**Background**

Schools and coding clubs buy robot cars in class sets, keep them for years and pay for their own repairs. They need a small two-wheel educational robot car that pupils program to follow lines, avoid obstacles and obey an infrared handset or a phone. It is a cheap product, and cost weighs heavily.

**Goals**

- Reach 0.8 m/s on a flat table, and turn on the spot in a maze lane 150 mm wide.
- Follow black 19 mm tape on white mats, and drive over a single mat edge 1 mm high.
- Measure the distance to a wall 1 m ahead, and notice objects near either front corner.
- Show readings on a colour screen seen from above, with the electronics in sight.
- Run 1.5 hours on a charge at an average of 3 W.
- Let a technician with a screwdriver change wheels, controller, screen and cells. Rarer repairs may need soldering.

**Constraints**

- 5,000 a year.
- At most 120 mm wide, 130 mm long, 50 mm high and 250 g.
- The controller is the school's Raspberry Pi Pico with pins fitted: 51 x 21 mm, two rows of 20 pins at 2.54 mm pitch, rows 17.78 mm apart, micro-USB at one end. The USB port stays reachable.
- Power comes from 14500 lithium-ion cells, 3.7 V, 14 x 49 mm. They recharge within 6 hours through the controller's port from a computer (5 V, 0.5 A).
- A reversed cell must do no harm, and cells must not come out without a tool.
- Pupils grab it anywhere: allow 10 N in any direction at the top. It will also fall 0.7 m from tables.
- Indoor use, 10 to 35 °C.
- The maker assembles electronics, with a reflow line and hand assembly at benches. Its moulds have two halves and no moving slides.

The designer's answer:

**What the lane and the mat ask for**

The 150 mm lane is the hardest size limit. A rectangular car at the full 120 x 130 mm has a half diagonal of 88 mm and sweeps 177 mm, so it jams. I want a round body with the axle through its centre. Steered front wheels can't turn on the spot. Four driven wheels can, but they scrub sideways and need two more gearmotors at 9.7 g each, plus their cost. So I take two driven wheels on one axle and let balls carry the ends.

One ball at the rear isn't enough. The cells put 40 g x 28.5 mm = 1,140 g mm behind the axle, while controller and distance sensor put about 600 ahead. The centre of mass therefore lies only about 3 mm behind the axle, and a hard stop would drop the nose. I put a ball at each end, 47 mm from the axle. Both balls on the floor would take load off the tyres, so they clear it by 1.1 mm when the car is level. It then rests on the tyres and one ball, and rocks 1.3 degrees. With one ball on a mat edge, the tyres keep the floor up to 2 x 1.1 = 2.2 mm. The balls are 11 mm: 12 mm ones, held as high, would leave only 0.6 mm of caster base above the small balls that they run on.

**The board is the chassis**

A separate chassis plate would need wiring to seven optical sensors and every lamp. I make the circuit board the chassis instead: FR4, 1.6 mm thick, 108 mm across, with a notch for each wheel. The price is that a broken board takes most of the electronics with it.

The gearmotors lie on top of the board, back to back on the axle line. Each gearbox overhangs its notch by 8.3 mm and reaches 5.8 mm past the tyre's inner side into the hollow hub. That keeps the width over the tyres to 105 mm and leaves a gap between the motors for the screen's socket.

**Wheel torque and speed**

0.8 m/s on a 43 mm tyre is 0.8 / 0.135 = 5.9 turns a second, or 355 rpm. The bought N20 gearmotor at 29.86:1 gives 500 rpm unloaded on the 5 V rail. A 50:1 box would give 300 rpm and miss. A 10:1 box would leave about 11 mN m at stall against 33.

Reaching 0.8 m/s in 0.3 s takes 0.2 kg x 2.7 m/s² = 0.53 N, plus about 0.06 N of rolling drag. That is 0.3 N a wheel, or 6.4 mN m, against 8 steady. At stall both wheels could push 2 x 33 / 21.5 = 3.1 N, more than the car's 2 N weight, so the tyres slip first. A stalled motor draws 0.56 A and the bridge gives 1.2 A a channel.

The hub pushes onto the 3 mm D-shaft and three crush ribs take up the play. At stall the flat carries about 33 / 0.75 = 44 N over half its width and 8.1 mm of length, a mean of 5 MPa, which ABS stands. A 12 N load on one wheel acts 3.7 mm from the gearbox. It bends the shaft there to less than 25 MPa, but the shaft's 1 mm tail inside the gearbox sees about 230 MPa, which its hardened steel takes.

A moulded ABS saddle clamps each motor. A bead in its roof is 0.1 mm tight on the can, and keys catch the gearbox's rear plate so the motor can't slide. Two pegs 15.2 mm apart, with 0.1 mm play, square the axle within 0.4 degrees. Two M2 screws from below run into lock nuts in the ears.

**Cells that pupils will put in backwards**

One cell holds 0.8 Ah x 3.7 V = 3.0 Wh, under an hour at 3 W. Two hold 5.9 Wh. In series they would need balancing. In parallel the car also runs on one, and a 5 V converter feeds the motors. Each bay has its own resettable fuse and a transistor that opens on a reversed cell, and a lamp warns of it. The charger gives 0.4 A, within what a computer's port supplies.

The cells lie crosswise behind the motors in one holder. It goes through the reflow oven with the board, which rules out ABS, so it is glass-filled PPS. Stamped spring leaves pinch each cell. The deck sits 5.5 mm above the cells. The holder's outer walls rise to 13 mm beside its end towers, so a cell has to rise 11.5 mm to clear them, which is meant to keep it in until the deck is off. Between these cheeks the walls stay 8 mm high, so that fingers can reach the cells.

**Deck, screen and sensors**

A clear polycarbonate deck on four 21 mm brass posts keeps the electronics in sight and carries the screen. The posts can't be much shorter. The screen's screws end 1.1 mm above the controller's pins, and posts 2 mm shorter would put them side by side, all but touching. The glass sits in a window, 0.3 mm below the deck's surface.

The controller plugs in crosswise, 27.1 mm ahead of the axle. At the height of its port the tyre reaches forward only 19.9 mm, so a USB plug up to 11 mm wide passes in front of the wheel.

Reflected infrared depends on an object's colour and reaches only a short way, so the 1 m measurement goes to an ultrasonic module. It plugs in upright at the front. A 2 mm yoke under the deck's two front screws holds its board by both ends and reaches over its cans. The deck is cut back, so once the yoke is off, the module lifts out with the deck in place. Two infrared sensors look out 25 degrees to each side. Five line sensors sit 13.8 mm apart, closer than the tape is wide, so at least one sees it while it runs under the row.

**Making and assembling 5,000**

Saddles, hubs, caster cups, caster bases and the holder are injection moulded, shaped to leave a two-part mould without slides. The tyre is pressed round a loose core and stretched off it. The 20,000 contacts justify a progressive die. The posts are turned from hexagon bar. Deck and yoke are milled from one polycarbonate sheet, and the strips that take the screen's screws are aluminium bar, drilled and tapped. None of them needs a mould.

Contacts go into the holder first, then both sides of the board are soldered. Next come the motors in their saddles, with four short soldered links, then the filled casters, wheels and posts. A 50 mm eight-way cable is plugged into the board, then controller, distance sensor and cells follow. The screen is screwed under the deck and takes the cable's other end, then the deck goes on, and the yoke last. Service runs the same way back: four screws free yoke and deck, and the wheels pull off.

**Check against the brief**

- Size: met, 105 x 115 x 43.5 mm against 120 x 130 x 50.
- Mass: met by estimate, about 200 g against 250.
- Lane: met. The distance sensor's cans sweep a 64 mm radius, so 128 mm.
- Speed: met by calculation, about 1.1 m/s with rolling drag alone.
- Mat edge: to be tested. Nominal sizes allow 2.2 mm, but a thicker board lowers both balls. Boards can be 0.16 mm over, and the tyres can sit about 0.3 mm low, half from squash and half from moulding. That leaves 2 x (1.1 - 0.16 - 0.3) = 1.28 mm. Balls only 0.6 mm off the floor would leave 0.28 mm.
- Tape, wall and corner sensing: to be tested. The line sensors ride 7.7 to 9.1 mm above the mat as the car rocks, and sunlight may trouble them.
- Handset and phone: to be tested for range. The board carries an infrared receiver and a Bluetooth module.
- Screen and electronics in sight: met.
- USB port: met for plugs up to 11 mm wide, which clear the tyre by about 0.5 mm. Wider ones may rub, so I need to know which cables the schools use.
- 10 to 35 °C: met by calculation for the deck, which grows 83 x 0.00007 x 25 = 0.15 mm between posts, in screw holes with 0.6 mm of play. The charger works from 2 to 44 °C, but itself heats the board with about 0.4 x (5 - 3.7) = 0.5 W, so charging at 35 °C is to be tested.
- Run time: met by calculation, 5.9 Wh x 0.85 / 3 W = 1.7 h. Cold or aged cells will fall short once they give under 1.5 x 3 / 0.85 = 5.3 Wh. Their capacity at 10 °C has to be measured, and the buyer asked how long a set must last.
- Charging: 1.6 Ah / 0.4 A = 4 h, about 4.5 h with the taper, against 6. Met by calculation if the controller and the 3.3 V parts manage on the port's other 0.1 A, which is still to be measured.
- Reversed cell: to be tested on the bench.
- Cells behind a tool: to be tested. Counted as a strip 45 mm wide on rear posts 83 mm apart, the polycarbonate deck rises 10 x 83³ / (48 x 2,300 x 30) = 1.7 mm when pulled up by 10 N. The rim, 25 mm behind those posts, rises about 10 x 25² x 93 / (3 x 2,300 x 40) = 2.1 mm more. Outer walls 8 mm high all along would hold the cells by 1 mm and let them go. The cheeks make the hold 11.5 - 5.5 = 6 mm, of which 6 - 1.7 - 2.1 = 2.2 mm is left.
- 10 N at the top: met by calculation for the deck, its posts and the distance sensor, to be tested at the tyres. The deck sees about 18 MPa at its weakest place, the 14 mm strip beside the screen's window. A sideways pull at the deck's rim also twists it, and the worst post sees about 160 MPa at the neck. Polycarbonate yields near 60 MPa, the brass of posts and pins near 300. The distance sensor stands 4 mm above the deck on four 0.64 mm pins, and 10 N at its top edge, 18 mm up, would bend them. So the yoke holds its board 3 mm below that edge, with 0.3 mm play. The board can then tilt by only 0.3 / 15.5 = 0.02, which puts about 130 MPa in the pins. Pulled up, it rises 0.8 mm before its cans meet the yoke's tongues, which see about 25 MPa. The yoke stays within 59 mm of the car's centre and above every sensor's view. 10 N sideways at a tyre's top, 21.5 mm above the axle, puts about 1,100 MPa in the shaft's 1 mm tail, which would bend ordinary steel. So the gearmotor is ordered with a tail of hardened dowel-pin steel, which yields only near 1,500 MPa. That costs more, and a sample has to be tested.
- 0.7 m fall: not met on a tyre's side, otherwise to be tested. Even stopped over 10 mm, the car lands with 2 x 700 / 10 = 140 N, and about 14 N at the tyre's rim bends the shaft's tail. It needs a thicker tail, or a stop that catches the hub first. The distance sensor stands 6 mm ahead of everything else and takes a frontal hit. The deck may crack and bare the cells; if one does in the tests, it must be thicker. Broken acrylic could cut a pupil and bare the cells, so it is polycarbonate, milled instead of laser cut. That bends more, which the holder's cheeks allow for.
- Repairs: met for wheels, controller, screen and cells. Loose nuts behind the screen would have to be held with pliers, so two tapped strips run down the left and right of its board. Each takes two screws and so can't turn while both are in; a finger steadies it for the last one. A motor also needs its two soldered links undone.
- Cost: not costed. Parts, moulds and labour have to be priced before release.

Three more weak spots remain. The power switch is underneath, so the car must be lifted to start it. The hub's crush ribs grip less each time a wheel comes off, and after how many changes 10 N pulls it off is open until tested. And a ramp whose foot bends by more than about 2.7 degrees lifts both tyres, so this is a car for flat tables.

Release waits for the changes, answers and tests called for above.

design.py (build123d, millimetres) builds the pieces and their assembly, and ends with product, the parts list, where each made piece names the folder of its shop programs. Its other words: bodies: what moves as one, the first standing still; joins: how the copies of a body hold; joints: a tree, each at 0 in the pose drawn; couples: gears, screws, belts and cables; rolls: how it runs on the floor; cables: drawn only; order: each copy with the way it comes from, and how far; show: about six seconds of the product at work; along: threaded on before the wire is fixed; yearly: how many are made in a year; spec: the ratings, loads, sizes and flows of such a product; drives: what moves each axis. Part 1 of 2:

FILE: design.py
"""Two-wheel educational robot. x: its right, y: forward, z: up; the axle lies above the origin."""
import math

from build123d import *


UP = (Align.CENTER, Align.CENTER, Align.MIN)
DOWN = (Align.CENTER, Align.CENTER, Align.MAX)
DRAFT = 1
PIN_PITCH = 2.54
PIN, PLUG_GRIP = 0.64, 0.04  # square header pin; what a socket is tighter than its pin or plug
M2, M2_PITCH, M2_CLEAR, M2_AF = 2, 0.4, 2.2, 4
M25, M25_PITCH, M25_CLEAR = 2.5, 0.45, 2.7

# Wheels
TYRE_R, TYRE_W, TRACK = 21.5, 19, 86
TYRE_BORE_R, TYRE_SIDE_R, TYRE_STRETCH = 13.7, 17.3, 0.4
SHOULDER_Z, SHOULDER_R = 6, 21  # where the crown rolls over into the sidewall
GROOVES, GROOVE_W, GROOVE_DEPTH, TREAD_RIB = 20, 2.2, 1.4, 0.7
WAVE, WAVE_AT, WAVE_END = 1.6, 4.6, 0.5  # the grooves' S: its height, its crest and its ends
TREAD_TURN = (14.7, 7)  # left, right
HUB_R, HUB_W, HUB_WALL, HUB_CHAMFER = 18, 11.2, 1.4, 0.5  # rim inside the tyre
HUB_RING_R, HUB_TEETH, HUB_TOOTH_H, HUB_TOOTH_GAP = 13.3, 12, 2.8, 3.2
HUB_BOSS_D, HUB_RIBS, HUB_RIB = 6, 6, 0.9
HUB_PLAY, HUB_CRUSH, HUB_CRUSH_R = 0.06, 0.1, 0.3  # the bore clears the shaft, and three ribs in it are crushed by so much each
HUB_RINGS, HUB_MARK, HUB_LINE = (3.2, 11.3), 0.2, 7.2

# Gearmotor, N20 frame: 12 x 10 section, 3 mm D-shaft, two M1.6 holes 9 apart
MOTOR_W, MOTOR_H, GEARBOX_L, CAN_L, CAP_L = 12, 10, 9, 15, 1.2
SHAFT_D, SHAFT_FLAT, SHAFT_L = 3, 2.5, 9.3
PLATE_T, MID_PLATE, FACE_HOLES = 0.8, 5.2, 9
GEARBOX_POSTS = ((3.7, -3), (-3.7, 3))
MESHES = ((16, 31), (14, 33), (13, 35), (14, 34))  # driving and driven teeth, 29.86:1
GEAR_CENTRES, GEAR_PIN_ANGLE, SPINDLE_D, RUN = 3.6, 34, 1, 0.04
CAN_WALL, ARMATURE_R, ARMATURE_L, ARMATURE_Z, COMMUTATOR_D = 0.5, 3.75, 6.5, -18.5, 2.2
TAG_Y, TAG_L, LINK_X, LINK_D = 3.5, 1.5, 11.8, 0.6
AXLE_Z = TYRE_R
MOTOR_X = TRACK / 2 + HUB_W / 2 - SHAFT_L  # the gearbox's front face

# Chassis board and deck
BOARD_R, BOARD_T = 54, 1.6
BOARD_TOP = AXLE_Z - MOTOR_H / 2
BOARD_Z = BOARD_TOP - BOARD_T
NOTCH_X, NOTCH_L, NOTCH_R, TIP_R = 31, 50, 8, 0.5
POST_CIRCLE_R, POST_ANGLES = 50.4, (215, 325, 128.5, 51.5)
POST_L, POST_STUD, POST_THREAD, POST_CHAMFER = 21, 5, 5, 0.3
POST_RING_D = 5.2  # the tinned land that each standoff stands on
POST_RELIEF, POST_NECK_D, POST_DRILLED = 1.3, 1.5, 6.6
DECK_T, DECK_NOTCH_X = 2, 30.5
DECK_FRONT, DECK_FRONT_X, DECK_BAY_R, DECK_HORN_R = 39.2, 23.8, 7, 4
DECK_Z = BOARD_TOP + POST_L
WINDOW_W, WINDOW_L = 32.4, 19
YOKE_W, YOKE_X, YOKE_FRONT, YOKE_PLAY = 6, (18, 21.4, 26.4), 52, 0.3  # x: the tongue's tip, the arm's inner and outer side
LOCK_NUT_H, LOCK_NUT_HEX = 2.8, 1.8

# Motor saddles
SADDLE_X, SADDLE_L, SADDLE_W, SADDLE_H = 27.6, 11.6, 14.6, 11.4
SADDLE_HOLES, EAR_SPAN, EAR_W, EAR_H, NUT_POCKET = 18.8, 25.4, 7.4, 4, 1.7
SADDLE_PLAY, SADDLE_KEY, SADDLE_LEAD_IN = 0.1, 1, 0.4
SADDLE_GRIP, SADDLE_BEAD_R = 0.1, 1  # the ears seat on the board; a bead on the motor then springs the roof up by so much
SADDLE_PEGS, SADDLE_PEG_D, SADDLE_PEG_L = ((-2.3, -7.6), (-2.3, 7.6)), 1.4, 1.3  # they square the axle to the board

# Ball casters
CASTER_Y, CASTER_HOLES, CASTER_D, CASTER_EAR_D = 47, 15.8, 15.4, 5.4
CASTER_BASE_T, CUP_H, CUP_EAR_H, CUP_WINDOW_W, CUP_WINDOW_H = 1.3, 10.1, 6.9, 2.1, 4.6
BALL_D, BALL_LIFT, BALL_PLAY, CUP_MOUTH_D = 11, 1.1, 0.15, 10.2  # lifted so that the tyres keep the load at every tolerance
SUPPORT_D, SUPPORT_CIRCLE_R, SUPPORTS = 3.175, 5.3, 4  # 1/8 inch balls
CASTER_PILOT, CASTER_PILOT_L = 1.6, 5.8  # for the tapping screws
CASTER_RELIEF, JOINT_ROOM = 0.7, 3  # depth and width of the room for a solder joint under the board
CUP_Z = BOARD_Z - CASTER_BASE_T
BALL_Z = BALL_D / 2 + BALL_LIFT
SUPPORT_Z = BALL_Z + math.sqrt(((BALL_D + SUPPORT_D) / 2) ** 2 - SUPPORT_CIRCLE_R**2)

# Cell holder for two 14500 cells
CELL_D, CELL_L, CELL_CAP, CELL_PITCH, CELL_Z, CELL_PLAY = 14, 49, 0.6, 14.8, 8.5, 0.3  # takes cells to 14.5 x 50
CELL_FLOAT, CELL_STOP_H = 0.6, 6.5  # a knocked cell slides so far to a stop: less than its leaves follow, and less than they bear
HOLDER_Y, HOLDER_L, HOLDER_W, HOLDER_H, HOLDER_SIDE_H = -28.5, 58.6, 31.2, 15.5, 8
HOLDER_BAY_L, HOLDER_GATE_W, HOLDER_DIVIDER_H, HOLDER_NOTCH = 51, 7, 5.5, 5.2
CHEEK_H, CHEEK_L, CHEEK_T = 13, 9, 0.78  # the outer walls' high ends, rooted 1 mm deep in the end towers
HOLDER_PEGS, PEG_D, PEG_L = ((-23.3, -6), (20, 6)), 1.8, 1.4  # uneven, so that the holder fits one way only
SIGN_X, SIGN_L, SIGN_W, SIGN_DEEP = 17, 5, 1, 0.4  # plus and minus in each trough
THERMISTOR_X, THERMISTOR_WINDOW = 21, 4  # it lies on the board, between the cells
CONTACT_X, CONTACT_T, CONTACT_W, CONTACT_H, CONTACT_R = 27.1, 0.3, 10, 15.5, 1.2
CONTACT_SEAT = CONTACT_R + CONTACT_T
FOOT_L, CONTACT_K, BARB, BARB_Z = 3.3, 0.5, 0.25, (3, 4.2)
LEAF_W, LEAF_TIP_W, LEAF_ROOT, LEAF_SLOT = 5.2, 1.6, 3.3, 0.5
LEAF_ANGLE, LEAF_TIP_ANGLE, LEAF_TIP_L = 21, 45, 1.6
LEAF_BITE, LEAF_FREE = 0.15, 7  # the leaf is drawn so far into the cell, and stands so many degrees further in without one: 1.1 mm, 7.5 N

# Controller: Raspberry Pi Pico in two 20-way sockets
PICO_Y, PICO_L, PICO_W, PICO_T, PICO_PINS, PICO_ROWS = 27.1, 51, 21, 1, 20, 17.78
SOCKET_H, SOCKET_W, SOCKET_DEEP, SOCKET_TAIL, HEADER_H, HEADER_HOLE = 8.5, 2.5, 6.5, 3, 2.5, 1
PICO_Z = BOARD_TOP + SOCKET_H + HEADER_H

# Ultrasonic ranger, HC-SR04 pattern
RANGER_SOCKET_Y, RANGER_Y, RANGER_Z = 43.3, 47.3, 33.5
RANGER_SOCKET_TAIL = 2.1  # clipped after soldering, to clear the front caster
RANGER_L, RANGER_H, RANGER_T, RANGER_PIN_Y = 45, 20, 1.3, -7.8
SONAR_D, SONAR_L, SONAR_MOUTH_D, SONAR_MESH_Z = 16, 12, 12.6, 11
SONARS = ((-13, -1), (13, -1))

# 1.14 inch display and its JST PH eight-way cable
DISPLAY_Y, DISPLAY_L, DISPLAY_W, DISPLAY_T, DISPLAY_HOLES = 6.8, 35, 32, 1.6, (28.8, 26)
PANEL_L, PANEL_W, PANEL_T, GLASS_T, SPACER_T = 31, 17.6, 1.4, 0.8, 0.5
STRIP_L, STRIP_W, STRIP_T = 31, 5, 2.5  # tapped for the display's screws
DISPLAY_Z = DECK_Z - SPACER_T - DISPLAY_T
PH_WAYS, PH_PITCH, PH_W, PH_L, PH_H, PH_DEEP = 8, 2, 19.9, 6, 5.5, 4.6
PLUG_W, PLUG_L, PLUG_H, WIRE_D = 17.8, 6.85, 4.5, 1.3
BOARD_SOCKET_Y, DISPLAY_SOCKET_Y = -2.5, 0.5  # their mouths
LOOP_R, REAR_LOOP_Y, FRONT_LOOP_Y = 4.3, -7.6, 3.5

# Parts soldered to the chassis board
LEAD_D, LEAD_HOLE, LEAD_L = 0.5, 0.8, 2.6
OBSTACLE_R, OBSTACLE_ANGLE, OBSTACLE_SIZE = 49.8, 25, (8.6, 6.5, 5.6)
OBSTACLE_LEADS = [(x, -4.4) for x in (-3, -1, 1, 3)]
LINE_Y, LINE_PITCH, LINE_SENSORS, LINE_SIZE = 31.3, 13.8, 5, (4.9, 6.4, 6.5)
LINE_LEADS = ((-1, 1.4), (1, 1.4), (1, -1.4), (-1, -1.4))
TRIMMER_X, TRIMMER_Y, TRIMMER_SIZE = 25, 23.5, (6.6, 7, 4.6)
TRIMMER_LEADS = ((-2.54, -1.27), (0, 1.27), (2.54, -1.27))
RGB_AT, RGB_SIZE = ((-25, -42.5), (-14.9, -47.5), (14.9, -47.5), (25, -42.5)), (5, 5, 1.6)
RADIO_R, RADIO_ANGLE, RADIO_SIZE = 39.8, -46, (27, 13, 0.8)
RECEIVER_AT, RECEIVER_TURN = (-36.2, -35.2), -45
BUTTON_AT, BUTTON_SIZE, BUTTON_TRAVEL = (-15.9, -48), (7, 3.5, 3.5), 0.25
SWITCH_AT, SWITCH_SIZE, SWITCH_TRAVEL = (0, -19.8), (9, 3.6, 3.5), 2
BUZZER_AT, BUZZER_SIZE = (7, 24.8), (8.5, 8.5, 4)
GAUGE_LEDS = [(x, -51.4, 90) for x in (-4.5, -1.5, 1.5, 4.5)]
POWER_LED, WARNING_LED = (14.5, -49.5, 0), (33.6, -29.6, 0)
OBSTACLE_LEDS = ((-13.4, 49.4, 0), (13.4, 49.4, 0))


def polar(r, angle):
    return r * math.cos(math.radians(angle)), r * math.sin(math.radians(angle))


def row(count, pitch):
    return [(k - (count - 1) / 2) * pitch for k in range(count)]


def blocks(*rows, mode=Mode.ADD):
    """Boxes for the part in hand: x, y, z of the underside, then length, width and height."""
    for x, y, z, *size in rows:
        with Locations((x, y, z)):
            Box(*size, align=UP, mode=mode)


def rounds(*rows, mode=Mode.ADD):
    """Upright cylinders for the part in hand: x, y, diameter, then the z of both ends."""
    for x, y, d, z0, z1 in rows:
        with Locations((x, y, min(z0, z1))):
            Cylinder(d / 2, abs(z1 - z0), align=UP, mode=mode)


def on_top(x, y, turn=0):
    return Pos(x, y, BOARD_TOP) * Rot(0, 0, turn)


def underneath(x, y, turn=0):
    return Pos(x, y, BOARD_Z) * Rot(0, 0, turn) * Rot(0, 180, 0)


def spots(place, points):
    return [tuple((place * Pos(*p)).position)[:2] for p in points]


SIDES = (Rot(0, 0, 180), Rot(0, 0, 0))  # left, right
ENDS = (-CASTER_Y, CASTER_Y)  # rear, front
POSTS = [polar(POST_CIRCLE_R, a) for a in POST_ANGLES]
SADDLE_SCREWS = [(s * SADDLE_X, y) for s in (-1, 1) for y in row(2, SADDLE_HOLES)]
CASTER_SCREWS = [(x, y) for y in ENDS for x in row(2, CASTER_HOLES)]
DISPLAY_SCREWS = [(x, DISPLAY_Y + y) for y in row(2, DISPLAY_HOLES[1]) for x in row(2, DISPLAY_HOLES[0])]
PEG_HOLES = [((x, HOLDER_Y + y), PEG_D + 0.2) for x, y in HOLDER_PEGS] + [((s * (SADDLE_X + x), y), SADDLE_PEG_D + 0.1) for s in (-1, 1) for x, y in SADDLE_PEGS]
CELL_YS = [HOLDER_Y + y for y in row(2, CELL_PITCH)]
PICO_ROW_YS = [PICO_Y + y for y in row(2, PICO_ROWS)]
PICO_GRID = [(x, y) for y in row(2, PICO_ROWS) for x in row(PICO_PINS, PIN_PITCH)]
LINK_HOLES = [(s * LINK_X, y) for s in (-1, 1) for y in (-TAG_Y, TAG_Y)]
OBSTACLE_PLACES = [on_top(*polar(OBSTACLE_R, 90 + a), a) for a in (OBSTACLE_ANGLE, -OBSTACLE_ANGLE)]
LINE_PLACES = [underneath(x, LINE_Y) for x in row(LINE_SENSORS, LINE_PITCH)]
TRIMMER_PLACES = [underneath(s * TRIMMER_X, TRIMMER_Y) for s in (-1, 1)]
GEAR_PINS = [polar(GEAR_CENTRES, GEAR_PIN_ANGLE + a) for a in (0, 180)]


# ---------------------------------------------------------------- made pieces


def notched_disc(notch_x):
    """The outline that board and deck share: a disc with a notch for each wheel."""
    with BuildSketch() as disc:
        Circle(BOARD_R)
        with GridLocations(2 * notch_x + BOARD_R, 0, 2, 1):
            RectangleRounded(BOARD_R, NOTCH_L, NOTCH_R, mode=Mode.SUBTRACT)
        fillet([v for v in disc.vertices() if abs(v.X) > notch_x + NOTCH_R + 1], TIP_R)
    return disc.sketch


def make_chassis_board():
    header_holes = [(x, PICO_Y + y) for x, y in PICO_GRID] + [(x, RANGER_SOCKET_Y) for x in row(4, PIN_PITCH)]
    leaded = ((OBSTACLE_PLACES, OBSTACLE_LEADS), (LINE_PLACES, LINE_LEADS), (TRIMMER_PLACES, TRIMMER_LEADS))
    lead_holes = [p for places, leads in leaded for place in places for p in spots(place, leads)]
    outline = notched_disc(NOTCH_X)
    with BuildPart() as board:
        extrude(outline, BOARD_T)
        with Locations(*POSTS, *SADDLE_SCREWS, *CASTER_SCREWS):
            Hole(M2_CLEAR / 2)
        for at, size in PEG_HOLES:
            with Locations(at):
                Hole(size / 2)
        with Locations(*header_holes):
            Hole(HEADER_HOLE / 2)
        with Locations(*lead_holes, *LINK_HOLES):
            Hole(LEAD_HOLE / 2)
    return board.part


def make_deck():
    disc = notched_disc(DECK_NOTCH_X)
    flare = BOARD_R - DECK_FRONT
    with BuildPart() as deck:
        with BuildSketch() as outline:
            add(disc)
            with Locations((0, DECK_FRONT)):  # bay for the ranger
                Polygon((-DECK_FRONT_X, 0), (DECK_FRONT_X, 0), (DECK_FRONT_X + flare, flare), (-DECK_FRONT_X - flare, flare), align=None, mode=Mode.SUBTRACT)
            fillet(outline.vertices().group_by(Axis.Y)[-2], DECK_BAY_R)
            fillet(outline.vertices().group_by(Axis.Y)[-1], DECK_HORN_R)
            with Locations((0, DISPLAY_Y)):
                RectangleRounded(WINDOW_W, WINDOW_L, 1, mode=Mode.SUBTRACT)
        extrude(amount=DECK_T)
        with Locations(*POSTS):
            Hole(M2_CLEAR / 2 + 0.2)  # room for the polycarbonate to grow
        with Locations(*DISPLAY_SCREWS):
            Hole(M25_CLEAR / 2 + 0.1)
    return deck.part


def make_yoke():
    """It lies on the deck, holds the ranger's board by both ends and keeps its cans down."""
    (x, y), slot_y = POSTS[3], RANGER_Y + RANGER_T / 2
    tongue, inside, outside = YOKE_X
    with BuildPart() as yoke:
        with BuildSketch() as outline:
            with Locations((0, y)):
                SlotCenterToCenter(2 * x, YOKE_W)
            for s in (-1, 1):
                arm = [(inside, y), (outside, y), (outside, YOKE_FRONT), (tongue, YOKE_FRONT), (tongue, slot_y), (inside, slot_y)]
                Polygon(*[(s * px, py) for px, py in arm][::s], align=None)
            fillet(outline.vertices().group_by(Axis.Y)[-1], 1)
            fillet([v for v in outline.vertices() if abs(v.Y - y - YOKE_W / 2) < 0.01 and abs(v.X) < outside + 1], 1.5)
            with Locations((0, slot_y)):  # for the ends of the ranger's board
                SlotOverall(RANGER_L + 4 * YOKE_PLAY, RANGER_T + 2 * YOKE_PLAY, mode=Mode.SUBTRACT)
        extrude(amount=DECK_T)
        with Locations(*POSTS[2:]):
            Hole(M2_CLEAR / 2 + 0.2)
    return yoke.part


def make_display_strip():
    """Origin on the face that meets the display's board."""
    with BuildPart() as strip:
        Box(STRIP_W, STRIP_L, STRIP_T, align=DOWN)
        with GridLocations(0, DISPLAY_HOLES[1], 1, 2):
            Hole(M25 / 2)
    return strip.part


def make_standoff():
    with BuildPart() as post:
        with BuildSketch():
            RegularPolygon(M2_AF / 2, 6, major_radius=False)
        extrude(amount=POST_L)
        Cylinder(M2 / 2, POST_STUD, align=DOWN)
        chamfer(post.edges().sort_by(Axis.Z)[0], POST_CHAMFER)
        with BuildSketch(Plane.XZ):  # thread relief
            with Locations((M2 / 2, 0)):
                Rectangle(M2 - POST_NECK_D, POST_RELIEF, align=(Align.CENTER, Align.MAX))
        revolve(axis=Axis.Z, mode=Mode.SUBTRACT)
        with Locations((0, 0, POST_L)):
            Hole(M2 / 2, POST_THREAD)
            Hole((M2 - M2_PITCH) / 2, POST_DRILLED)
    return post.part


def saddle_tunnel():
    """The room for the motor, seen along its axis: it narrows from a chamfered mouth onto the gearbox plate."""
    mouth, roof = MOTOR_W / 2 + SADDLE_PLAY, MOTOR_H + SADDLE_PLAY
    wall = [(mouth + SADDLE_LEAD_IN, 0), (mouth, SADDLE_LEAD_IN), (MOTOR_W / 2, roof)]
    with BuildSketch(Plane.YZ) as tunnel:
        Polygon(*wall, *[(-y, z) for y, z in wall[::-1]], align=None)
    return tunnel.sketch


def make_motor_saddle():
    """Origin on the sole, midway between the screws; +x is toward the wheel."""
    tunnel, roof = saddle_tunnel(), MOTOR_H + SADDLE_PLAY
    back = MOTOR_X - GEARBOX_L - SADDLE_X - SADDLE_PLAY  # the groove for the gearbox's rear plate
    front = back + PLATE_T + 2 * SADDLE_PLAY
    haunch_z, key_z = MOTOR_H - 2.5, MOTOR_H - SADDLE_KEY
    with BuildPart() as saddle:
        with BuildSketch():
            RectangleRounded(SADDLE_L, SADDLE_W, 0.8)
        extrude(amount=SADDLE_H, taper=0.6)
        fillet(saddle.edges().group_by(Axis.Z)[-1], 0.5)
        with BuildSketch():
            SlotOverall(EAR_SPAN, EAR_W, rotation=90)
        extrude(amount=EAR_H, taper=DRAFT)
        extrude(tunnel, SADDLE_L, both=True, mode=Mode.SUBTRACT)
        with BuildSketch(Plane.YZ.offset(back)):  # haunches over the can, behind the plate
            with Locations((0, haunch_z)):
                Rectangle(MOTOR_W + 0.6, 2.8, align=(Align.CENTER, Align.MIN))
            with Locations((0, MOTOR_H / 2)):
                Circle(MOTOR_W / 2 + 1.5 * SADDLE_PLAY, mode=Mode.SUBTRACT)
        extrude(amount=-2.5)
        with BuildSketch(Plane.YZ.offset(front)):  # keys ahead of the plate
            with Locations((0, MOTOR_H)), GridLocations(MOTOR_W - SADDLE_KEY + 0.3, 0, 2, 1):
                Rectangle(SADDLE_KEY + 0.3, 2 * SADDLE_KEY)
        extrude(amount=1.5)
        for x, z in ((back, haunch_z), (front, key_z)):  # both lead the plate in
            chamfer([e for e in saddle.edges().filter_by(Axis.Y) if abs(e.center().X - x) + abs(e.center().Z - z) < 0.01], SADDLE_LEAD_IN)
        with BuildSketch(Plane.YZ.offset(back - 0.5)):  # the bead that presses on the can
            with Locations((0, MOTOR_H - SADDLE_GRIP + SADDLE_BEAD_R)):
                Circle(SADDLE_BEAD_R)
            with Locations((0, roof)):
                Rectangle(MOTOR_W, 1, mode=Mode.INTERSECT)
        extrude(amount=1 - SADDLE_L / 2 - back)
        with Locations(*SADDLE_PEGS):
            Cylinder(SADDLE_PEG_D / 2, SADDLE_PEG_L, align=DOWN)
        chamfer(saddle.edges().group_by(Axis.Z)[0], 0.3)
        with BuildSketch(Plane.XY.offset(EAR_H - NUT_POCKET)):
            with GridLocations(0, SADDLE_HOLES, 1, 2):
                RegularPolygon(M2_AF / 2 + 0.08, 6, major_radius=False)
        extrude(amount=NUT_POCKET, mode=Mode.SUBTRACT)
        with GridLocations(0, SADDLE_HOLES, 1, 2):
            Hole(M2_CLEAR / 2 + 0.05)
    return saddle.part


def shaft_section(more=0):
    """The N20 D-shaft, flat toward +y."""
    with BuildSketch() as section:
        Circle((SHAFT_D + more) / 2)
        with Locations((0, SHAFT_FLAT - SHAFT_D / 2 + more / 2)):
            Rectangle(2 * SHAFT_D, SHAFT_D, align=(Align.CENTER, Align.MIN), mode=Mode.SUBTRACT)
    return section.sketch


def make_hub():
    """Axis z, origin on the tyre's mid-plane, outer face toward +z."""
    face, back = HUB_W / 2, -HUB_W / 2
    web, tips, boss_end = face - HUB_WALL, back - HUB_TOOTH_H, face - SHAFT_L + 1.2
    lean, ring_in, rim_in = 0.14, HUB_RING_R - HUB_WALL, HUB_R - HUB_WALL
    bore = shaft_section(HUB_PLAY)
    with BuildPart() as hub:
        with BuildSketch(Plane.XZ) as section:
            Polygon((0, face), (0, boss_end), (HUB_BOSS_D / 2 - lean, boss_end), (HUB_BOSS_D / 2, web),
                    (ring_in, web), (ring_in + 1.5 * lean, tips), (HUB_RING_R - 1.5 * lean, tips), (HUB_RING_R, web),
                    (rim_in, web), (rim_in + lean, back), (HUB_R - lean - 0.4, back), (HUB_R - lean, back + 0.4),
                    (HUB_R, face - HUB_CHAMFER), (HUB_R - HUB_CHAMFER, face), align=None)
            fillet(section.vertices().filter_by_position(Axis.Y, web - 0.01, web + 0.01), 0.4)
        revolve(axis=Axis.Z)
        with BuildSketch(Plane.XY.offset(back)):  # gaps between the teeth
            with PolarLocations(HUB_RING_R - HUB_WALL / 2, HUB_TEETH, 15):
                Rectangle(2 * HUB_WALL, HUB_TOOTH_GAP)
        extrude(amount=-HUB_TOOTH_H, taper=-2 * DRAFT, mode=Mode.SUBTRACT)
        with BuildSketch(Plane.XY.offset(web)):  # spokes
            with PolarLocations((HUB_BOSS_D / 2 + HUB_R - HUB_WALL) / 2, HUB_RIBS):
                Rectangle(HUB_R - HUB_BOSS_D / 2, HUB_RIB)
        extrude(amount=-3, taper=DRAFT)
        with BuildSketch(Plane.XY.offset(face)):
            for r in HUB_RINGS[::-1]:
                Circle(r + 0.3)
                Circle(r - 0.3, mode=Mode.SUBTRACT)
            Rectangle(HUB_LINE, 0.6, align=(Align.MAX, Align.CENTER))
        extrude(amount=-HUB_MARK, mode=Mode.SUBTRACT)
        extrude(bore, HUB_W, both=True, mode=Mode.SUBTRACT)
        chamfer(hub.faces().filter_by(Plane.XY).filter_by_position(Axis.Z, boss_end - 0.01, boss_end + 0.01)[0].inner_wires()[0].edges(), 0.3)
        ribs = [polar(r + HUB_CRUSH_R - HUB_CRUSH, angle) for r, angle in ((SHAFT_FLAT - SHAFT_D / 2, 90), (SHAFT_D / 2, 210), (SHAFT_D / 2, 330))]
        with Locations(*[(x, y, boss_end + 1.5) for x, y in ribs]):  # crush ribs with their lead-in; they run out at the face, so that the core pin draws
            Cylinder(HUB_CRUSH_R, face - boss_end - 1.5, align=UP)
            Cone(0.1, HUB_CRUSH_R, 1, align=DOWN)
    return hub.part


def tyre_section(sunk=0):
    """Half a cut through the tyre, with the crown sunk by so much."""
    half, seat = TYRE_W / 2, HUB_W / 2
    with BuildSketch(Plane.XZ) as section:
        with BuildLine():
            crown = ThreePointArc((SHOULDER_R - sunk, -SHOULDER_Z), (TYRE_R - sunk, 0), (SHOULDER_R - sunk, SHOULDER_Z))
            for s, at in ((-1, 0), (1, 1)):
                TangentArc(crown @ at, (TYRE_SIDE_R, s * half), tangent=s * (crown % at))
                Polyline((TYRE_SIDE_R, s * half), (TYRE_BORE_R + 0.4, s * half), (TYRE_BORE_R, s * (half - 0.4)), (TYRE_BORE_R, s * seat),
                         (HUB_R - TYRE_STRETCH - HUB_CHAMFER, s * seat), (HUB_R - TYRE_STRETCH, s * (seat - HUB_CHAMFER)), (HUB_R - TYRE_STRETCH, 0))
        make_face()
    return section.sketch


def make_tyre():
    reach = TYRE_W / 2 + 0.5
    tread, carcass = tyre_section(), tyre_section(GROOVE_DEPTH)
    with BuildPart() as groove:
        with BuildSketch(Plane(origin=(TYRE_SIDE_R + 0.6, 0, 0), x_dir=(0, 0, 1), z_dir=(1, 0, 0))):
            for s in (-1, 1):  # one half on each side of the centre rib
                with BuildLine():
                    flanks = [ThreePointArc((s * TREAD_RIB / 2, v), (s * WAVE_AT, v - s * WAVE), (s * reach, v - s * WAVE_END)) for v in row(2, GROOVE_W)]
                    Line(flanks[0] @ 0, flanks[1] @ 0)
                    Line(flanks[0] @ 1, flanks[1] @ 1)
                make_face()
        extrude(amount=TYRE_R - TYRE_SIDE_R, dir=(1, 0, 0))
        revolve(carcass.faces(), Axis.Z, mode=Mode.SUBTRACT)
    with BuildPart() as tyre:
        revolve(tread.faces(), Axis.Z)
        with PolarLocations(0, GROOVES, 9):
            add(groove.part, mode=Mode.SUBTRACT)
    return tyre.part


def cup_pockets():
    """Room for the support balls."""
    with BuildPart() as pockets:
        with BuildSketch():
            with PolarLocations(SUPPORT_CIRCLE_R, SUPPORTS, 45):
                Circle(SUPPORT_D / 2 + 0.1)
        extrude(amount=SUPPORT_Z - CUP_Z - SUPPORT_D / 2 - 0.1, taper=0.6)
    return pockets.part


def cup_windows():
    with BuildPart() as windows:
        with BuildSketch():
            with PolarLocations(CASTER_D / 2 - 1, SUPPORTS, 45):
                Rectangle(4, CUP_WINDOW_W)
        extrude(amount=-CUP_WINDOW_H, taper=DRAFT)
    return windows.part


def make_caster_cup():
    """Origin on the face that meets the base; the cup hangs below it."""
    ball_z, seat_r = BALL_Z - CUP_Z, BALL_D / 2 + BALL_PLAY
    lip_z = ball_z - math.sqrt(seat_r**2 - (CUP_MOUTH_D / 2) ** 2)
    pockets, windows = cup_pockets(), cup_windows()
    with BuildPart() as cup:
        with BuildSketch():
            Circle(CASTER_D / 2)
        extrude(amount=-CUP_H, taper=0.6)
        fillet(cup.edges().sort_by(Axis.Z)[0], 0.6)
        with BuildSketch():
            SlotCenterToCenter(CASTER_HOLES, CASTER_EAR_D)
        extrude(amount=-CUP_EAR_H, taper=DRAFT)
        with BuildSketch(Plane.XZ):
            with BuildLine():
                Polyline((CUP_MOUTH_D / 2, lip_z), (CUP_MOUTH_D / 2, -CUP_H), (0, -CUP_H), (0, 0), (seat_r + 0.1, 0), (seat_r, ball_z))
                RadiusArc((seat_r, ball_z), (CUP_MOUTH_D / 2, lip_z), seat_r)
            make_face()
        revolve(axis=Axis.Z, mode=Mode.SUBTRACT)
        add(pockets, mode=Mode.SUBTRACT)
        add(windows, mode=Mode.SUBTRACT)
        with GridLocations(CASTER_HOLES, 0, 2, 1):
            CounterSinkHole(CASTER_PILOT / 2, M2 / 2 + 0.05, CASTER_PILOT_L, 90)
    return cup.part


def make_caster_base():
    """Origin on the face that meets the cup."""
    spigot_r, race_z = BALL_D / 2 + BALL_PLAY, SUPPORT_Z + SUPPORT_D / 2 - CUP_Z
    with BuildPart() as base:
        with BuildSketch():
            Circle(CASTER_D / 2)
            SlotCenterToCenter(CASTER_HOLES, CASTER_EAR_D)
        extrude(amount=CASTER_BASE_T)
        Cylinder(spigot_r, -race_z, align=DOWN)  # pilots in the cup; the support balls run on it
        with BuildSketch(Plane.XY.offset(race_z)):  # fences between the support balls
            Circle(spigot_r - 0.3)
            Circle(spigot_r - 1.5, mode=Mode.SUBTRACT)
            with PolarLocations(SUPPORT_CIRCLE_R, SUPPORTS, 45):
                Rectangle(SUPPORT_D + 1, SUPPORT_D + 0.3, mode=Mode.SUBTRACT)
        extrude(amount=-2)
        with BuildSketch(Plane.XY.offset(CASTER_BASE_T)):  # cored out, and clear of the ranger socket's solder joints either way round
            Circle(spigot_r - 0.3)
            with GridLocations(0, 2 * (CASTER_Y - RANGER_SOCKET_Y), 1, 2):
                SlotCenterToCenter(3 * PIN_PITCH, JOINT_ROOM)
        extrude(amount=-CASTER_RELIEF, mode=Mode.SUBTRACT)
        with GridLocations(CASTER_HOLES, 0, 2, 1):
            Hole(M2_CLEAR / 2 + 0.05)
    return base.part


def holder_coring():
    """Hollows under the troughs, and the notch in each side."""
    side, reach = HOLDER_W / 2, (HOLDER_BAY_L - HOLDER_NOTCH) / 2 - 1.7
    with BuildPart() as coring:
        flanks = [(x, s * (side - 3), s * (side - 1.75), reach, 3.6, 1) for x in row(2, reach + HOLDER_NOTCH + 2.4) for s in (-1, 1)]
        for x, y, top_y, length, wide, top_wide in ((0, 0, 0, HOLDER_BAY_L - 1, 7, 2), *flanks):
            with BuildSketch():
                with Locations((x, y)):
                    Rectangle(length, wide)
            with BuildSketch(Plane.XY.offset(2.6)):
                with Locations((x, top_y)):
                    Rectangle(length - 0.2, top_wide)
            loft()
        with BuildSketch():  # in the end towers
            with GridLocations(2 * CONTACT_X, 0, 2, 1):
                Rectangle(1.8, 3.2)
            with GridLocations(2 * CONTACT_X, HOLDER_W - 3.6, 2, 2):
                Rectangle(1.8, 1.3)
        extrude(amount=5, taper=DRAFT)
        with BuildSketch():
            with GridLocations(0, HOLDER_W, 1, 2):
                Rectangle(HOLDER_NOTCH + 0.3, 2)
        extrude(amount=HOLDER_NOTCH - 0.2, taper=3 * DRAFT)
    return coring.part


def make_cell_holder():
    """Origin in the middle of the underside; the cells lie along x."""
    trough_r, side = CELL_D / 2 + CELL_PLAY, HOLDER_W / 2
    bays, coring = row(2, CELL_PITCH), holder_coring()
    gates = [(x, y) for x in row(2, 2 * CONTACT_X) for y in bays]
    with BuildPart() as holder:
        with BuildSketch():
            Rectangle(HOLDER_L, HOLDER_W)
        extrude(amount=HOLDER_H, taper=0.6)
        with BuildSketch(Plane.XZ):  # the end towers lean in at the top
            for s in (-1, 1):
                Polygon((s * HOLDER_L / 2, HOLDER_SIDE_H), (s * (HOLDER_L / 2 - 0.6), HOLDER_H), (s * HOLDER_L / 2, HOLDER_H), align=None)
        extrude(amount=side, both=True, mode=Mode.SUBTRACT)
        with BuildSketch(Plane.YZ) as cradle:
            with Locations(*[(y, CELL_Z + CELL_PLAY) for y in bays]):
                Circle(trough_r)
            with Locations((0, HOLDER_DIVIDER_H)):
                Rectangle(CELL_PITCH, HOLDER_H, align=(Align.CENTER, Align.MIN))
            with Locations((0, HOLDER_SIDE_H)):
                Rectangle(HOLDER_W, HOLDER_H, align=(Align.CENTER, Align.MIN))
        room = extrude(amount=HOLDER_L / 2, both=True, mode=Mode.PRIVATE)
        with BuildSketch():
            Rectangle(HOLDER_BAY_L, 2 * HOLDER_W)
        add(room & extrude(amount=HOLDER_H, taper=-DRAFT, mode=Mode.PRIVATE), mode=Mode.SUBTRACT)
        with BuildSketch(Plane.XY.offset(HOLDER_SIDE_H - 1)):  # cheeks beside the end towers keep the cells in under a lifted deck
            with GridLocations(HOLDER_BAY_L + 2 - CHEEK_L, HOLDER_W - 0.2 - CHEEK_T, 2, 2):
                Rectangle(CHEEK_L, CHEEK_T)
        extrude(amount=CHEEK_H - HOLDER_SIDE_H + 1, taper=0.6)
        with BuildSketch(Plane.XZ):  # end stops for the cell's shoulder and bottom, each with a lead-in
            for s, stop in ((-1, CELL_L / 2 - CELL_CAP + CELL_FLOAT), (1, CELL_L / 2 + CELL_FLOAT)):
                wall = HOLDER_BAY_L / 2 + 0.2
                Polygon(*[(s * x, z) for x, z in ((stop - 0.04, 1), (wall, 1), (wall, CELL_STOP_H + wall - stop), (stop + 0.04, CELL_STOP_H))][::s], align=None)
        extrude(amount=side - 0.5, both=True)
        with BuildSketch(Plane.XY.offset(CELL_Z - CELL_D / 2 - SIGN_DEEP)):  # plus to the left, minus to the right
            with GridLocations(2 * SIGN_X, CELL_PITCH, 2, 2):
                Rectangle(SIGN_L, SIGN_W)
            with Locations(*[(-SIGN_X, y) for y in bays]):
                Rectangle(SIGN_W, SIGN_L)
        extrude(amount=2, mode=Mode.SUBTRACT)
        with BuildSketch():  # window over the thermistor
            with Locations((THERMISTOR_X, 0)):
                Rectangle(THERMISTOR_WINDOW, THERMISTOR_WINDOW)
        extrude(amount=HOLDER_SIDE_H, taper=-DRAFT, mode=Mode.SUBTRACT)
        with BuildSketch(Plane.YZ):  # vee between the bays, and the towers' sloping shoulders
            Polygon((0.4, HOLDER_DIVIDER_H + 1), (1.6, HOLDER_H), (-1.6, HOLDER_H), (-0.4, HOLDER_DIVIDER_H + 1), align=None)
            for s in (-1, 1):
                Polygon((s * side, CHEEK_H), (s * (side - 1.8), HOLDER_H), (s * side, HOLDER_H), align=None)
        extrude(amount=HOLDER_L / 2, both=True, mode=Mode.SUBTRACT)
        with BuildSketch(Plane.XY.offset(CONTACT_SEAT)):  # gates in the end walls for the leaves
            with Locations(*gates):
                Rectangle(6, HOLDER_GATE_W)
        extrude(amount=HOLDER_H, taper=-0.6, mode=Mode.SUBTRACT)
        for x, y in gates:
            s = math.copysign(1, x)
            blocks((x + s * 1.3, y, 0, 3.2, LEAF_W + 0.6, CONTACT_SEAT), mode=Mode.SUBTRACT)  # way out for the foot
            with BuildSketch(Plane.XY.offset(CONTACT_SEAT)):  # slot for the contact's wings; their barbs bite into its ends
                with Locations((x, y)):
                    Rectangle(2 * CONTACT_T, CONTACT_W + 0.05)
            with BuildSketch(Plane.XY.offset(HOLDER_H)):
                with Locations((x, y)):
                    Rectangle(2 * CONTACT_T + 0.3, CONTACT_W + 0.35)
            loft(mode=Mode.SUBTRACT)
            with BuildSketch(Plane.XY.offset(CONTACT_SEAT)):  # a crush rib presses each wing against the outer wall
                with Locations((x - s * 0.4, y)), GridLocations(0, (CONTACT_W + HOLDER_GATE_W) / 2, 1, 2):
                    Rectangle(0.9, 0.8)
            extrude(amount=4, taper=3 * DRAFT)
        add(coring, mode=Mode.SUBTRACT)
        with BuildSketch():
            with Locations(*HOLDER_PEGS):
                Circle(PEG_D / 2)
        extrude(amount=-PEG_L, taper=4 * DRAFT)
    return holder.part


def leaf_run():
    """Straight length of the contact's leaf, from its root bend to the knee that meets the cell."""
    rise, a = CONTACT_X - CELL_L / 2 + LEAF_BITE, math.radians(LEAF_ANGLE)
    return (rise - (2 * CONTACT_R + CONTACT_T) * (1 - math.cos(a))) / math.sin(a)


def leaf_blank():
    """Length of the leaf in the flat."""
    return leaf_run() + LEAF_TIP_L + math.radians(2 * LEAF_ANGLE + LEAF_TIP_ANGLE) * (CONTACT_R + CONTACT_K * CONTACT_T)


def make_cell_contact():
    """Origin on the board under the plate's inner face; the foot points to +x and the leaf to -x."""
    mid, bend, lean = CONTACT_T / 2, CONTACT_R + CONTACT_T / 2, math.radians(LEAF_ANGLE)
    root_z = LEAF_ROOT + bend * math.sin(lean)
    knee_z = root_z + leaf_run() * math.cos(lean)
    with BuildPart() as contact:
        with BuildLine(Plane.XZ) as leaf:
            root = CenterArc((mid - bend, LEAF_ROOT), bend, 0, LEAF_ANGLE)
            run = Line(root @ 1, root @ 1 + (root % 1) * leaf_run())
            knee = JernArc(run @ 1, run % 1, bend, -LEAF_ANGLE - LEAF_TIP_ANGLE)
            Line(knee @ 1, knee @ 1 + (knee % 1) * LEAF_TIP_L)
        with BuildSketch(Plane.XY.offset(LEAF_ROOT)):
            Rectangle(CONTACT_T, LEAF_W, align=(Align.MIN, Align.CENTER))
        sweep(path=leaf.line)
        with BuildSketch(Plane.YZ):  # the leaf tapers, so that it bends evenly
            for s in (-1, 1):
                flank = [(s * LEAF_W / 2, root_z), (s * LEAF_TIP_W / 2, knee_z), (s * LEAF_TIP_W / 2, CONTACT_H), (s * LEAF_W / 2, CONTACT_H)]
                Polygon(*flank[::-s], align=None)
        extrude(amount=CONTACT_W, both=True, mode=Mode.SUBTRACT)
        with BuildSketch(Plane.YZ):
            with Locations((0, CONTACT_SEAT)):
                RectangleRounded(CONTACT_W, CONTACT_H - CONTACT_SEAT, 0.3, align=(Align.CENTER, Align.MIN))
            for s in (-1, 1):
                Polygon(*[(s * CONTACT_W / 2, BARB_Z[0]), (s * (CONTACT_W / 2 + BARB), BARB_Z[1]), (s * CONTACT_W / 2, BARB_Z[1])][::s], align=None)
            with Locations((0, LEAF_ROOT)):
                Rectangle(LEAF_W + 2 * LEAF_SLOT, leaf_blank() + LEAF_SLOT, align=(Align.CENTER, Align.MIN), mode=Mode.SUBTRACT)
                with GridLocations(LEAF_W + LEAF_SLOT, 0, 2, 1):  # bend reliefs
                    SlotOverall(2 * LEAF_SLOT, LEAF_SLOT, rotation=90, mode=Mode.SUBTRACT)
        extrude(amount=CONTACT_T)
        with BuildLine(Plane.XZ) as foot:
            FilletPolyline((mid, CONTACT_SEAT), (mid, mid), (FOOT_L, mid), radius=bend)
        with BuildSketch(Plane.XY.offset(CONTACT_SEAT)):
            Rectangle(CONTACT_T, LEAF_W, align=(Align.MIN, Align.CENTER))
        sweep(path=foot.line)
    return contact.part


# ---------------------------------------------------------------- gearmotor: front face on z = 0, shaft toward +z


def spur(stage, driven, facing):
    """One gear of a mesh; a driver turns a tooth toward its mate, a driven gear a gap."""
    teeth, module = MESHES[stage][driven], 2 * GEAR_CENTRES / sum(MESHES[stage])
    r, step = teeth * module / 2, 360 / teeth
    flank = ((r - 1.25 * module, 0.29), (r, 0.22), (r + module, 0.09))
    tooth = [(radius, -share) for radius, share in flank] + list(flank[::-1])
    with BuildSketch() as gear:
        Polygon(*[polar(radius, facing + (k + share + driven / 2) * step) for k in range(teeth) for radius, share in tooth], align=None)
    return gear.sketch


def can_section(less=0):
    with BuildSketch() as section:
        Circle(MOTOR_W / 2 - less)
        Rectangle(MOTOR_W + 1, MOTOR_H - 2 * less, mode=Mode.INTERSECT)
    return section.sketch


def make_gearbox_frame():
    rear = PLATE_T - GEARBOX_L
    with BuildPart() as frame:
        with BuildSketch(*[Plane.XY.offset(z) for z in (0, -MID_PLATE, rear)]):
            RectangleRounded(MOTOR_W, MOTOR_H, 0.4)
        extrude(amount=-PLATE_T)
        rounds((0, 0, 3.9, 0, 0.6), *[(x, y, 2.2, -PLATE_T, rear) for x, y in GEARBOX_POSTS])
        rounds((*GEAR_PINS[0], 2.8, -MID_PLATE, -MID_PLATE - PLATE_T), (0, 0, 4, rear, -GEARBOX_L), mode=Mode.SUBTRACT)
        rounds((0, 0, SHAFT_D + RUN, -PLATE_T, 0.6), (0, 0, SPINDLE_D + RUN, -MID_PLATE, -MID_PLATE - PLATE_T), mode=Mode.SUBTRACT)
        rounds(*[(x, 0, 1.6, -PLATE_T, 0) for x in row(2, FACE_HOLES)], mode=Mode.SUBTRACT)
        rounds((*GEAR_PINS[0], SPINDLE_D, -PLATE_T, rear), (*GEAR_PINS[1], SPINDLE_D, -PLATE_T, -MID_PLATE))
    return frame.part


def make_cluster(stage, facing, wheel_z, pinion_z, sleeve_z):
    wheel, pinion = spur(stage, 1, facing), spur(stage + 1, 0, facing)
    with BuildPart() as cluster:
        extrude(Pos(0, 0, wheel_z[0]) * wheel, wheel_z[1] - wheel_z[0])
        extrude(Pos(0, 0, wheel_z[1]) * pinion, pinion_z - wheel_z[1])
        rounds((0, 0, 1.4, *sleeve_z))
        Hole((SPINDLE_D + RUN) / 2)
    return cluster.part


def make_first_gear():
    return make_cluster(0, GEAR_PIN_ANGLE + 180, (-7.6, -6.8), -4.1, (PLATE_T - GEARBOX_L + RUN, -PLATE_T - RUN))


def make_second_gear():
    wheel, pinion = spur(1, 1, GEAR_PIN_ANGLE), spur(2, 0, GEAR_PIN_ANGLE + 180)
    with BuildPart() as cluster:
        extrude(Pos(0, 0, RUN - MID_PLATE) * wheel, 0.8)
        extrude(Pos(0, 0, RUN - MID_PLATE) * pinion, 2.3)
        Hole((SPINDLE_D + RUN) / 2)
    return cluster.part


def make_third_gear():
    return make_cluster(2, GEAR_PIN_ANGLE, (-4, -3.1), -PLATE_T - RUN, (RUN - MID_PLATE, -PLATE_T - RUN))


def make_output_shaft():
    gear = spur(3, 1, GEAR_PIN_ANGLE + 180)
    with BuildPart() as shaft:
        rounds((0, 0, SHAFT_D, -1, SHAFT_L), (0, 0, SPINDLE_D, -1, -MID_PLATE - PLATE_T))
        chamfer(shaft.edges().sort_by(Axis.Z)[-1], 0.3)
        blocks((0, SHAFT_FLAT, 1, SHAFT_D, SHAFT_D, SHAFT_L), mode=Mode.SUBTRACT)
        extrude(Pos(0, 0, -PLATE_T - RUN) * gear, -2)
    return shaft.part


def make_motor_can():
    outside, inside = can_section(), can_section(CAN_WALL)
    with BuildPart() as can:
        extrude(Pos(0, 0, -GEARBOX_L) * outside, CAP_L - CAN_L)
        extrude(Pos(0, 0, -GEARBOX_L - CAN_WALL) * inside, -CAN_L, mode=Mode.SUBTRACT)
        rounds((0, 0, 4, -GEARBOX_L, PLATE_T - GEARBOX_L))  # front bush
        Hole((SPINDLE_D + RUN) / 2)
    return can.part


def make_motor_magnets():
    with BuildPart() as magnets:
        with BuildSketch(Plane.XY.offset(ARMATURE_Z - 1)):
            Circle(MOTOR_W / 2 - CAN_WALL)
            Circle(ARMATURE_R + 0.25, mode=Mode.SUBTRACT)
            Rectangle(MOTOR_W, 7, mode=Mode.INTERSECT)
        extrude(amount=ARMATURE_L + 2)
    return magnets.part


def make_motor_end_cap():
    end, section = -GEARBOX_L - CAN_L, can_section()
    with BuildPart() as cap:
        extrude(Pos(0, 0, end) * section, CAP_L)
        rounds((0, 0, 5, end, end - CAP_L))  # rear bush
        rounds((0, 0, SPINDLE_D + RUN, end + CAP_L, end - 0.8), mode=Mode.SUBTRACT)
        blocks(*[(x, 0, end, 0.3, 1.5, CAP_L) for x in (-TAG_Y, TAG_Y)], mode=Mode.SUBTRACT)
    return cap.part


def make_motor_brushes():
    end, reach = -GEARBOX_L - CAN_L, COMMUTATOR_D / 2 + 0.11
    with BuildPart() as brushes:
        for s in (-1, 1):
            blocks((s * TAG_Y, 0, end - TAG_L, 0.3, 1.5, TAG_L + CAP_L + 1.6))  # solder tag
            blocks((s * TAG_Y, s * reach / 2, end + CAP_L + 0.6, 0.3, reach, 1), (s * 1.5, s * reach, end + CAP_L + 0.6, 4.3, 0.2, 1))
    return brushes.part


def make_motor_rotor():
    end, pinion = -GEARBOX_L - CAN_L, spur(0, 0, GEAR_PIN_ANGLE)
    with BuildPart() as rotor:
        with BuildSketch(Plane.XY.offset(ARMATURE_Z)):
            Circle(ARMATURE_R)
            Circle(ARMATURE_R - 0.6, mode=Mode.SUBTRACT)
            with PolarLocations(ARMATURE_R, 3, 60):
                Rectangle(2, 1.2, mode=Mode.SUBTRACT)
            with PolarLocations(1.7, 3):
                Rectangle(3.4, 1.2)
            Circle(1.1)
        extrude(amount=ARMATURE_L)
        extrude(Pos(0, 0, PLATE_T - GEARBOX_L + RUN) * pinion, 1.5)
        rounds((0, 0, SPINDLE_D, end - 0.7, 1 - GEARBOX_L), (0, 0, 1.8, ARMATURE_Z + ARMATURE_L, -GEARBOX_L - CAN_WALL - RUN))
    return rotor.part

def make_motor_winding():
    with BuildPart() as winding:  # three coils and the commutator
        with Locations((0, 0, ARMATURE_Z + ARMATURE_L / 2)), PolarLocations(1.95, 3):
            Box(1.6, 3, ARMATURE_L + 2)
            Box(1.6, 1.2, ARMATURE_L, mode=Mode.SUBTRACT)
        rounds((0, 0, 3.6, ARMATURE_Z - 1, ARMATURE_Z - 1.6), (0, 0, COMMUTATOR_D, ARMATURE_Z - 1, CAP_L - GEARBOX_L - CAN_L + RUN))
        rounds((0, 0, SPINDLE_D, ARMATURE_Z, -GEARBOX_L - CAN_L), mode=Mode.SUBTRACT)
    return winding.part


# ---------------------------------------------------------------- controller: underside on z = 0, USB port toward +x


def make_controller_board():
    with BuildPart() as board:
        with BuildSketch():
            Rectangle(PICO_L, PICO_W)
            with GridLocations(47, 11.4, 2, 2):
                Circle(1.05, mode=Mode.SUBTRACT)
            with GridLocations(PIN_PITCH, PICO_W, PICO_PINS, 2):  # castellations
                Circle(0.45, mode=Mode.SUBTRACT)
            with Locations(*[(x - PICO_L / 2, y) for x in (0, 1.6) for y in row(3, PIN_PITCH)]):  # debug pads
                Circle(0.45, mode=Mode.SUBTRACT)
            with Locations(*PICO_GRID):
                Rectangle(PIN, PIN, mode=Mode.SUBTRACT)
        extrude(amount=PICO_T)
    return board.part


def make_controller_chips():
    with BuildPart() as chips:
        blocks((0, -0.3, PICO_T, 7, 7, 0.9), (6.5, 3.6, PICO_T, 3, 2, 0.6), (15, -2.6, PICO_T, 3.2, 2.6, 1.1), (14.8, -5.8, PICO_T, 2.5, 2.5, 0.8), (19.2, -5.6, PICO_T, 2.8, 1.7, 1))
        blocks(*[(x, y, PICO_T, 1, 0.5, 0.4) for x, y in ((5, -4.4), (5, -3.2), (5, -2), (5, -0.8), (-0.5, -5.4), (8.5, -5.6), (-5.4, 0.6), (-5.4, 2.4), (18.6, 3.6))])
    return chips.part


def make_controller_headers():
    with BuildPart() as bars:
        with BuildSketch():
            with GridLocations(0, PICO_ROWS, 1, 2):
                Rectangle(PICO_PINS * PIN_PITCH, SOCKET_W)
            with Locations(*PICO_GRID):
                Rectangle(PIN, PIN, mode=Mode.SUBTRACT)
        extrude(amount=-HEADER_H)
    return bars.part


def make_controller_pins():
    with BuildPart() as pins:
        with Locations(*[(x, y, -HEADER_H - 6) for x, y in PICO_GRID]):
            Box(PIN, PIN, 11.4, align=UP)
        with Locations(*[(x, y, PICO_T) for x, y in PICO_GRID]):
            Cone(0.85, 0.5, 1, align=UP)  # solder
    return pins.part


def make_controller_port():
    """Micro-USB B receptacle, 6.9 x 1.85 inside; the crystal and two capacitors are of the same bright metal."""
    with BuildPart() as port:
        with BuildSketch(Plane.YZ.offset(PICO_L / 2 + 1.3)):
            with Locations((0, PICO_T + 1.25)):
                RectangleRounded(7.5, 2.5, 0.7)
        extrude(amount=-5.6)
        blocks((PICO_L / 2 - 0.5, 0, PICO_T + 0.3, 3.6, 6.9, 1.85), mode=Mode.SUBTRACT)
        blocks((PICO_L / 2 - 1, 0, PICO_T + 1.3, 3, 5, 0.6))
        blocks((-8.2, 1.6, PICO_T, 2.5, 3.2, 0.8), (12.4, -2.6, PICO_T, 1.25, 2, 1.25), (17.6, -2.6, PICO_T, 1.25, 2, 1.25))
    return port.part


def make_controller_button():
    with BuildPart() as button:
        blocks((13.4, 3.5, PICO_T, 4.2, 3.2, 1.6))
        with BuildSketch(Plane.XY.offset(PICO_T + 1.6)):
            with Locations((13.4, 3.5)):
                SlotOverall(3, 2.2)
        extrude(amount=0.9)
    return button.part


def make_socket(ways, tail):
    """Female header, 2.54 pitch; the springs are drawn closed on the pin."""
    with BuildPart() as socket:
        Box(ways * PIN_PITCH, SOCKET_W, SOCKET_H, align=UP)
        with Locations((0, 0, SOCKET_H)), GridLocations(PIN_PITCH, 0, ways, 1):
            Box(PIN - PLUG_GRIP, PIN, SOCKET_DEEP, align=DOWN, mode=Mode.SUBTRACT)
        with GridLocations(PIN_PITCH, 0, ways, 1):
            Box(0.6, 0.25, tail, align=DOWN)
    return socket.part


def make_controller_socket():
    return make_socket(PICO_PINS, SOCKET_TAIL)


def make_ranger_socket():
    return make_socket(4, RANGER_SOCKET_TAIL)


# ---------------------------------------------------------------- ranger: back of its board on z = 0, cans toward +z, y up


def make_ranger_board():
    with BuildPart() as board:
        Box(RANGER_L, RANGER_H, RANGER_T, align=UP)
        with GridLocations(RANGER_L - 3.2, RANGER_H - 2.8, 2, 2):
            Hole(0.9)
    return board.part


def make_ranger_cans():
    with BuildPart() as cans:
        with Locations(*[(x, y, RANGER_T) for x, y in SONARS]):
            Cylinder(SONAR_D / 2, SONAR_L, align=UP)
        fillet(cans.edges().group_by(Axis.Z)[-1], 0.6)
        rounds(*[(x, y, SONAR_MOUTH_D, RANGER_T + 2, RANGER_T + SONAR_L) for x, y in SONARS], mode=Mode.SUBTRACT)
        for x, y in SONARS:
            with Locations((x, y, RANGER_T + 2)):
                Cone(1, 3.5, 4, align=UP)  # horn on the piezo disc
        with BuildSketch(Plane.XY.offset(RANGER_T)):  # crystal
            with Locations((0, 7.4)):
                SlotOverall(10.2, 3.8)
        extrude(amount=3.5)
        fillet(cans.edges().filter_by_position(Axis.Z, RANGER_T + 3.4, RANGER_T + 3.6), 0.5)
    return cans.part


def make_ranger_mesh():
    with BuildPart() as mesh:
        with BuildSketch(Plane.XY.offset(RANGER_T + SONAR_MESH_Z)):
            Circle(SONAR_MOUTH_D / 2)
            with Locations(*[(x, y) for x in row(9, 1.3) for y in row(9, 1.3) if math.hypot(x, y) < SONAR_MOUTH_D / 2 - 0.7]):
                Rectangle(0.6, 0.6, mode=Mode.SUBTRACT)  # weave
        extrude(amount=0.3)
    return mesh.part


RANGER_CHIPS = ((16.3, 0.8, 0), (-1.7, 0.8, 0), (-17.6, -0.6, 90))  # x, y and turn of three SO-14 packages
RANGER_RESISTORS = ((16.2, 8.7), (12.7, 8.7), (9.2, 8.7), (7.4, 7), (7.4, 4.8), (20, 5.5), (16.6, 6.2), (-8.2, 5), (-18, 7.1), (-8.2, 2.8), (-8.2, 0.6),
                    (7.4, 2.6), (7.4, 0.4), (7.4, -1.8), (-8.2, -1.6), (17, -5), (9.6, -6), (-9, -6))


def make_ranger_chips():
    with BuildPart() as chips:
        with Locations(*[Location((x, y, 0), turn) for x, y, turn in RANGER_CHIPS]):
            Box(8.65, 3.9, 1.6, align=DOWN)
        with Locations(*RANGER_RESISTORS):
            Box(1.2, 1.2, 0.5, align=DOWN)
        blocks((0, RANGER_PIN_Y, -HEADER_H, 4 * PIN_PITCH, SOCKET_W, HEADER_H))
        blocks(*[(x, RANGER_PIN_Y, -HEADER_H, PIN, PIN, HEADER_H) for x in row(4, PIN_PITCH)], mode=Mode.SUBTRACT)
    return chips.part


def make_ranger_pins():
    back, tip = RANGER_SOCKET_Y - RANGER_Y, BOARD_TOP + SOCKET_H - SOCKET_DEEP - RANGER_Z
    with BuildPart() as pins:
        for x in row(4, PIN_PITCH):
            blocks((x, RANGER_PIN_Y, back - PIN / 2, PIN, PIN, PIN / 2 - back), (x, (RANGER_PIN_Y + tip) / 2, back - PIN / 2, PIN, RANGER_PIN_Y - tip, PIN))
        with Locations(*[Location((x, y, 0), turn) for x, y, turn in RANGER_CHIPS]), GridLocations(1.27, 4.9, 7, 2):
            Box(0.4, 1, 0.7, align=DOWN)
        with Locations(*RANGER_RESISTORS), GridLocations(1.7, 0, 2, 1):
            Box(0.5, 1.2, 0.55, align=DOWN)
        with Locations((2.4, 7.8), (-2.4, 7.8), (12.8, 5.4), (-13, 5.4), (13, -4.8), (-13, -4.8)):
            Cone(0.35, 0.95, 1, align=DOWN)  # solder on the leads of crystal and cans
    return pins.part


# ---------------------------------------------------------------- display: underside of its board on z = 0


def make_display_board():
    with BuildPart() as board:
        with BuildSketch():
            RectangleRounded(DISPLAY_L, DISPLAY_W, 2)
        extrude(amount=DISPLAY_T)
        with GridLocations(*DISPLAY_HOLES, 2, 2):
            Hole(M25_CLEAR / 2)
        with Locations(*[(x, 12) for x in row(PH_WAYS, PIN_PITCH)]):
            Hole(HEADER_HOLE / 2)
    return board.part


def make_display_backlight():
    with BuildPart() as frame:
        blocks((0, 0, DISPLAY_T, PANEL_L, PANEL_W, PANEL_T + GLASS_T))
        blocks((0, 0, DISPLAY_T + PANEL_T, PANEL_L - 1, PANEL_W - 1, GLASS_T), mode=Mode.SUBTRACT)
    return frame.part


def make_display_glass():
    with BuildPart() as glass:
        blocks((0, 0, DISPLAY_T + PANEL_T, PANEL_L - 1, PANEL_W - 1, GLASS_T))
        blocks((PANEL_L / 2 - 1.9, 0, DISPLAY_T + PANEL_T + GLASS_T / 2, 2.8, PANEL_W, GLASS_T), mode=Mode.SUBTRACT)  # driver ledge
    return glass.part


def make_ph_socket():
    """JST PH side-entry header, 2 mm pitch: mouth on y = 0, facing +y."""
    with BuildPart() as socket:
        blocks((0, -PH_L / 2, 0, PH_W, PH_L, PH_H))
        blocks((0, -PH_DEEP / 2, (PH_H - PLUG_H) / 2, PLUG_W - PLUG_GRIP, PH_DEEP, PLUG_H), (0, -1.5, PH_H - 1, PLUG_W - 5, 3, 1), mode=Mode.SUBTRACT)
        blocks(*[(x, -PH_L - 1.2, 0, 0.5, 2.4, 0.3) for x in row(PH_WAYS, PH_PITCH)])
    return socket.part


def make_display_plug():
    """JST PHR-8 housing, seated in the header above."""
    with BuildPart() as plug:
        blocks((0, PLUG_L / 2 - PH_DEEP, (PH_H - PLUG_H) / 2, PLUG_W, PLUG_L, PLUG_H), (0, -1.4, PH_H - 1, PLUG_W - 5.4, 2.8, 1))  # body and key
        blocks(*[(x, PLUG_L - PH_DEEP - 1, PH_H / 2 - 0.9, 1.5, 2, 1.8) for x in row(PH_WAYS, PH_PITCH)], mode=Mode.SUBTRACT)
    return plug.part
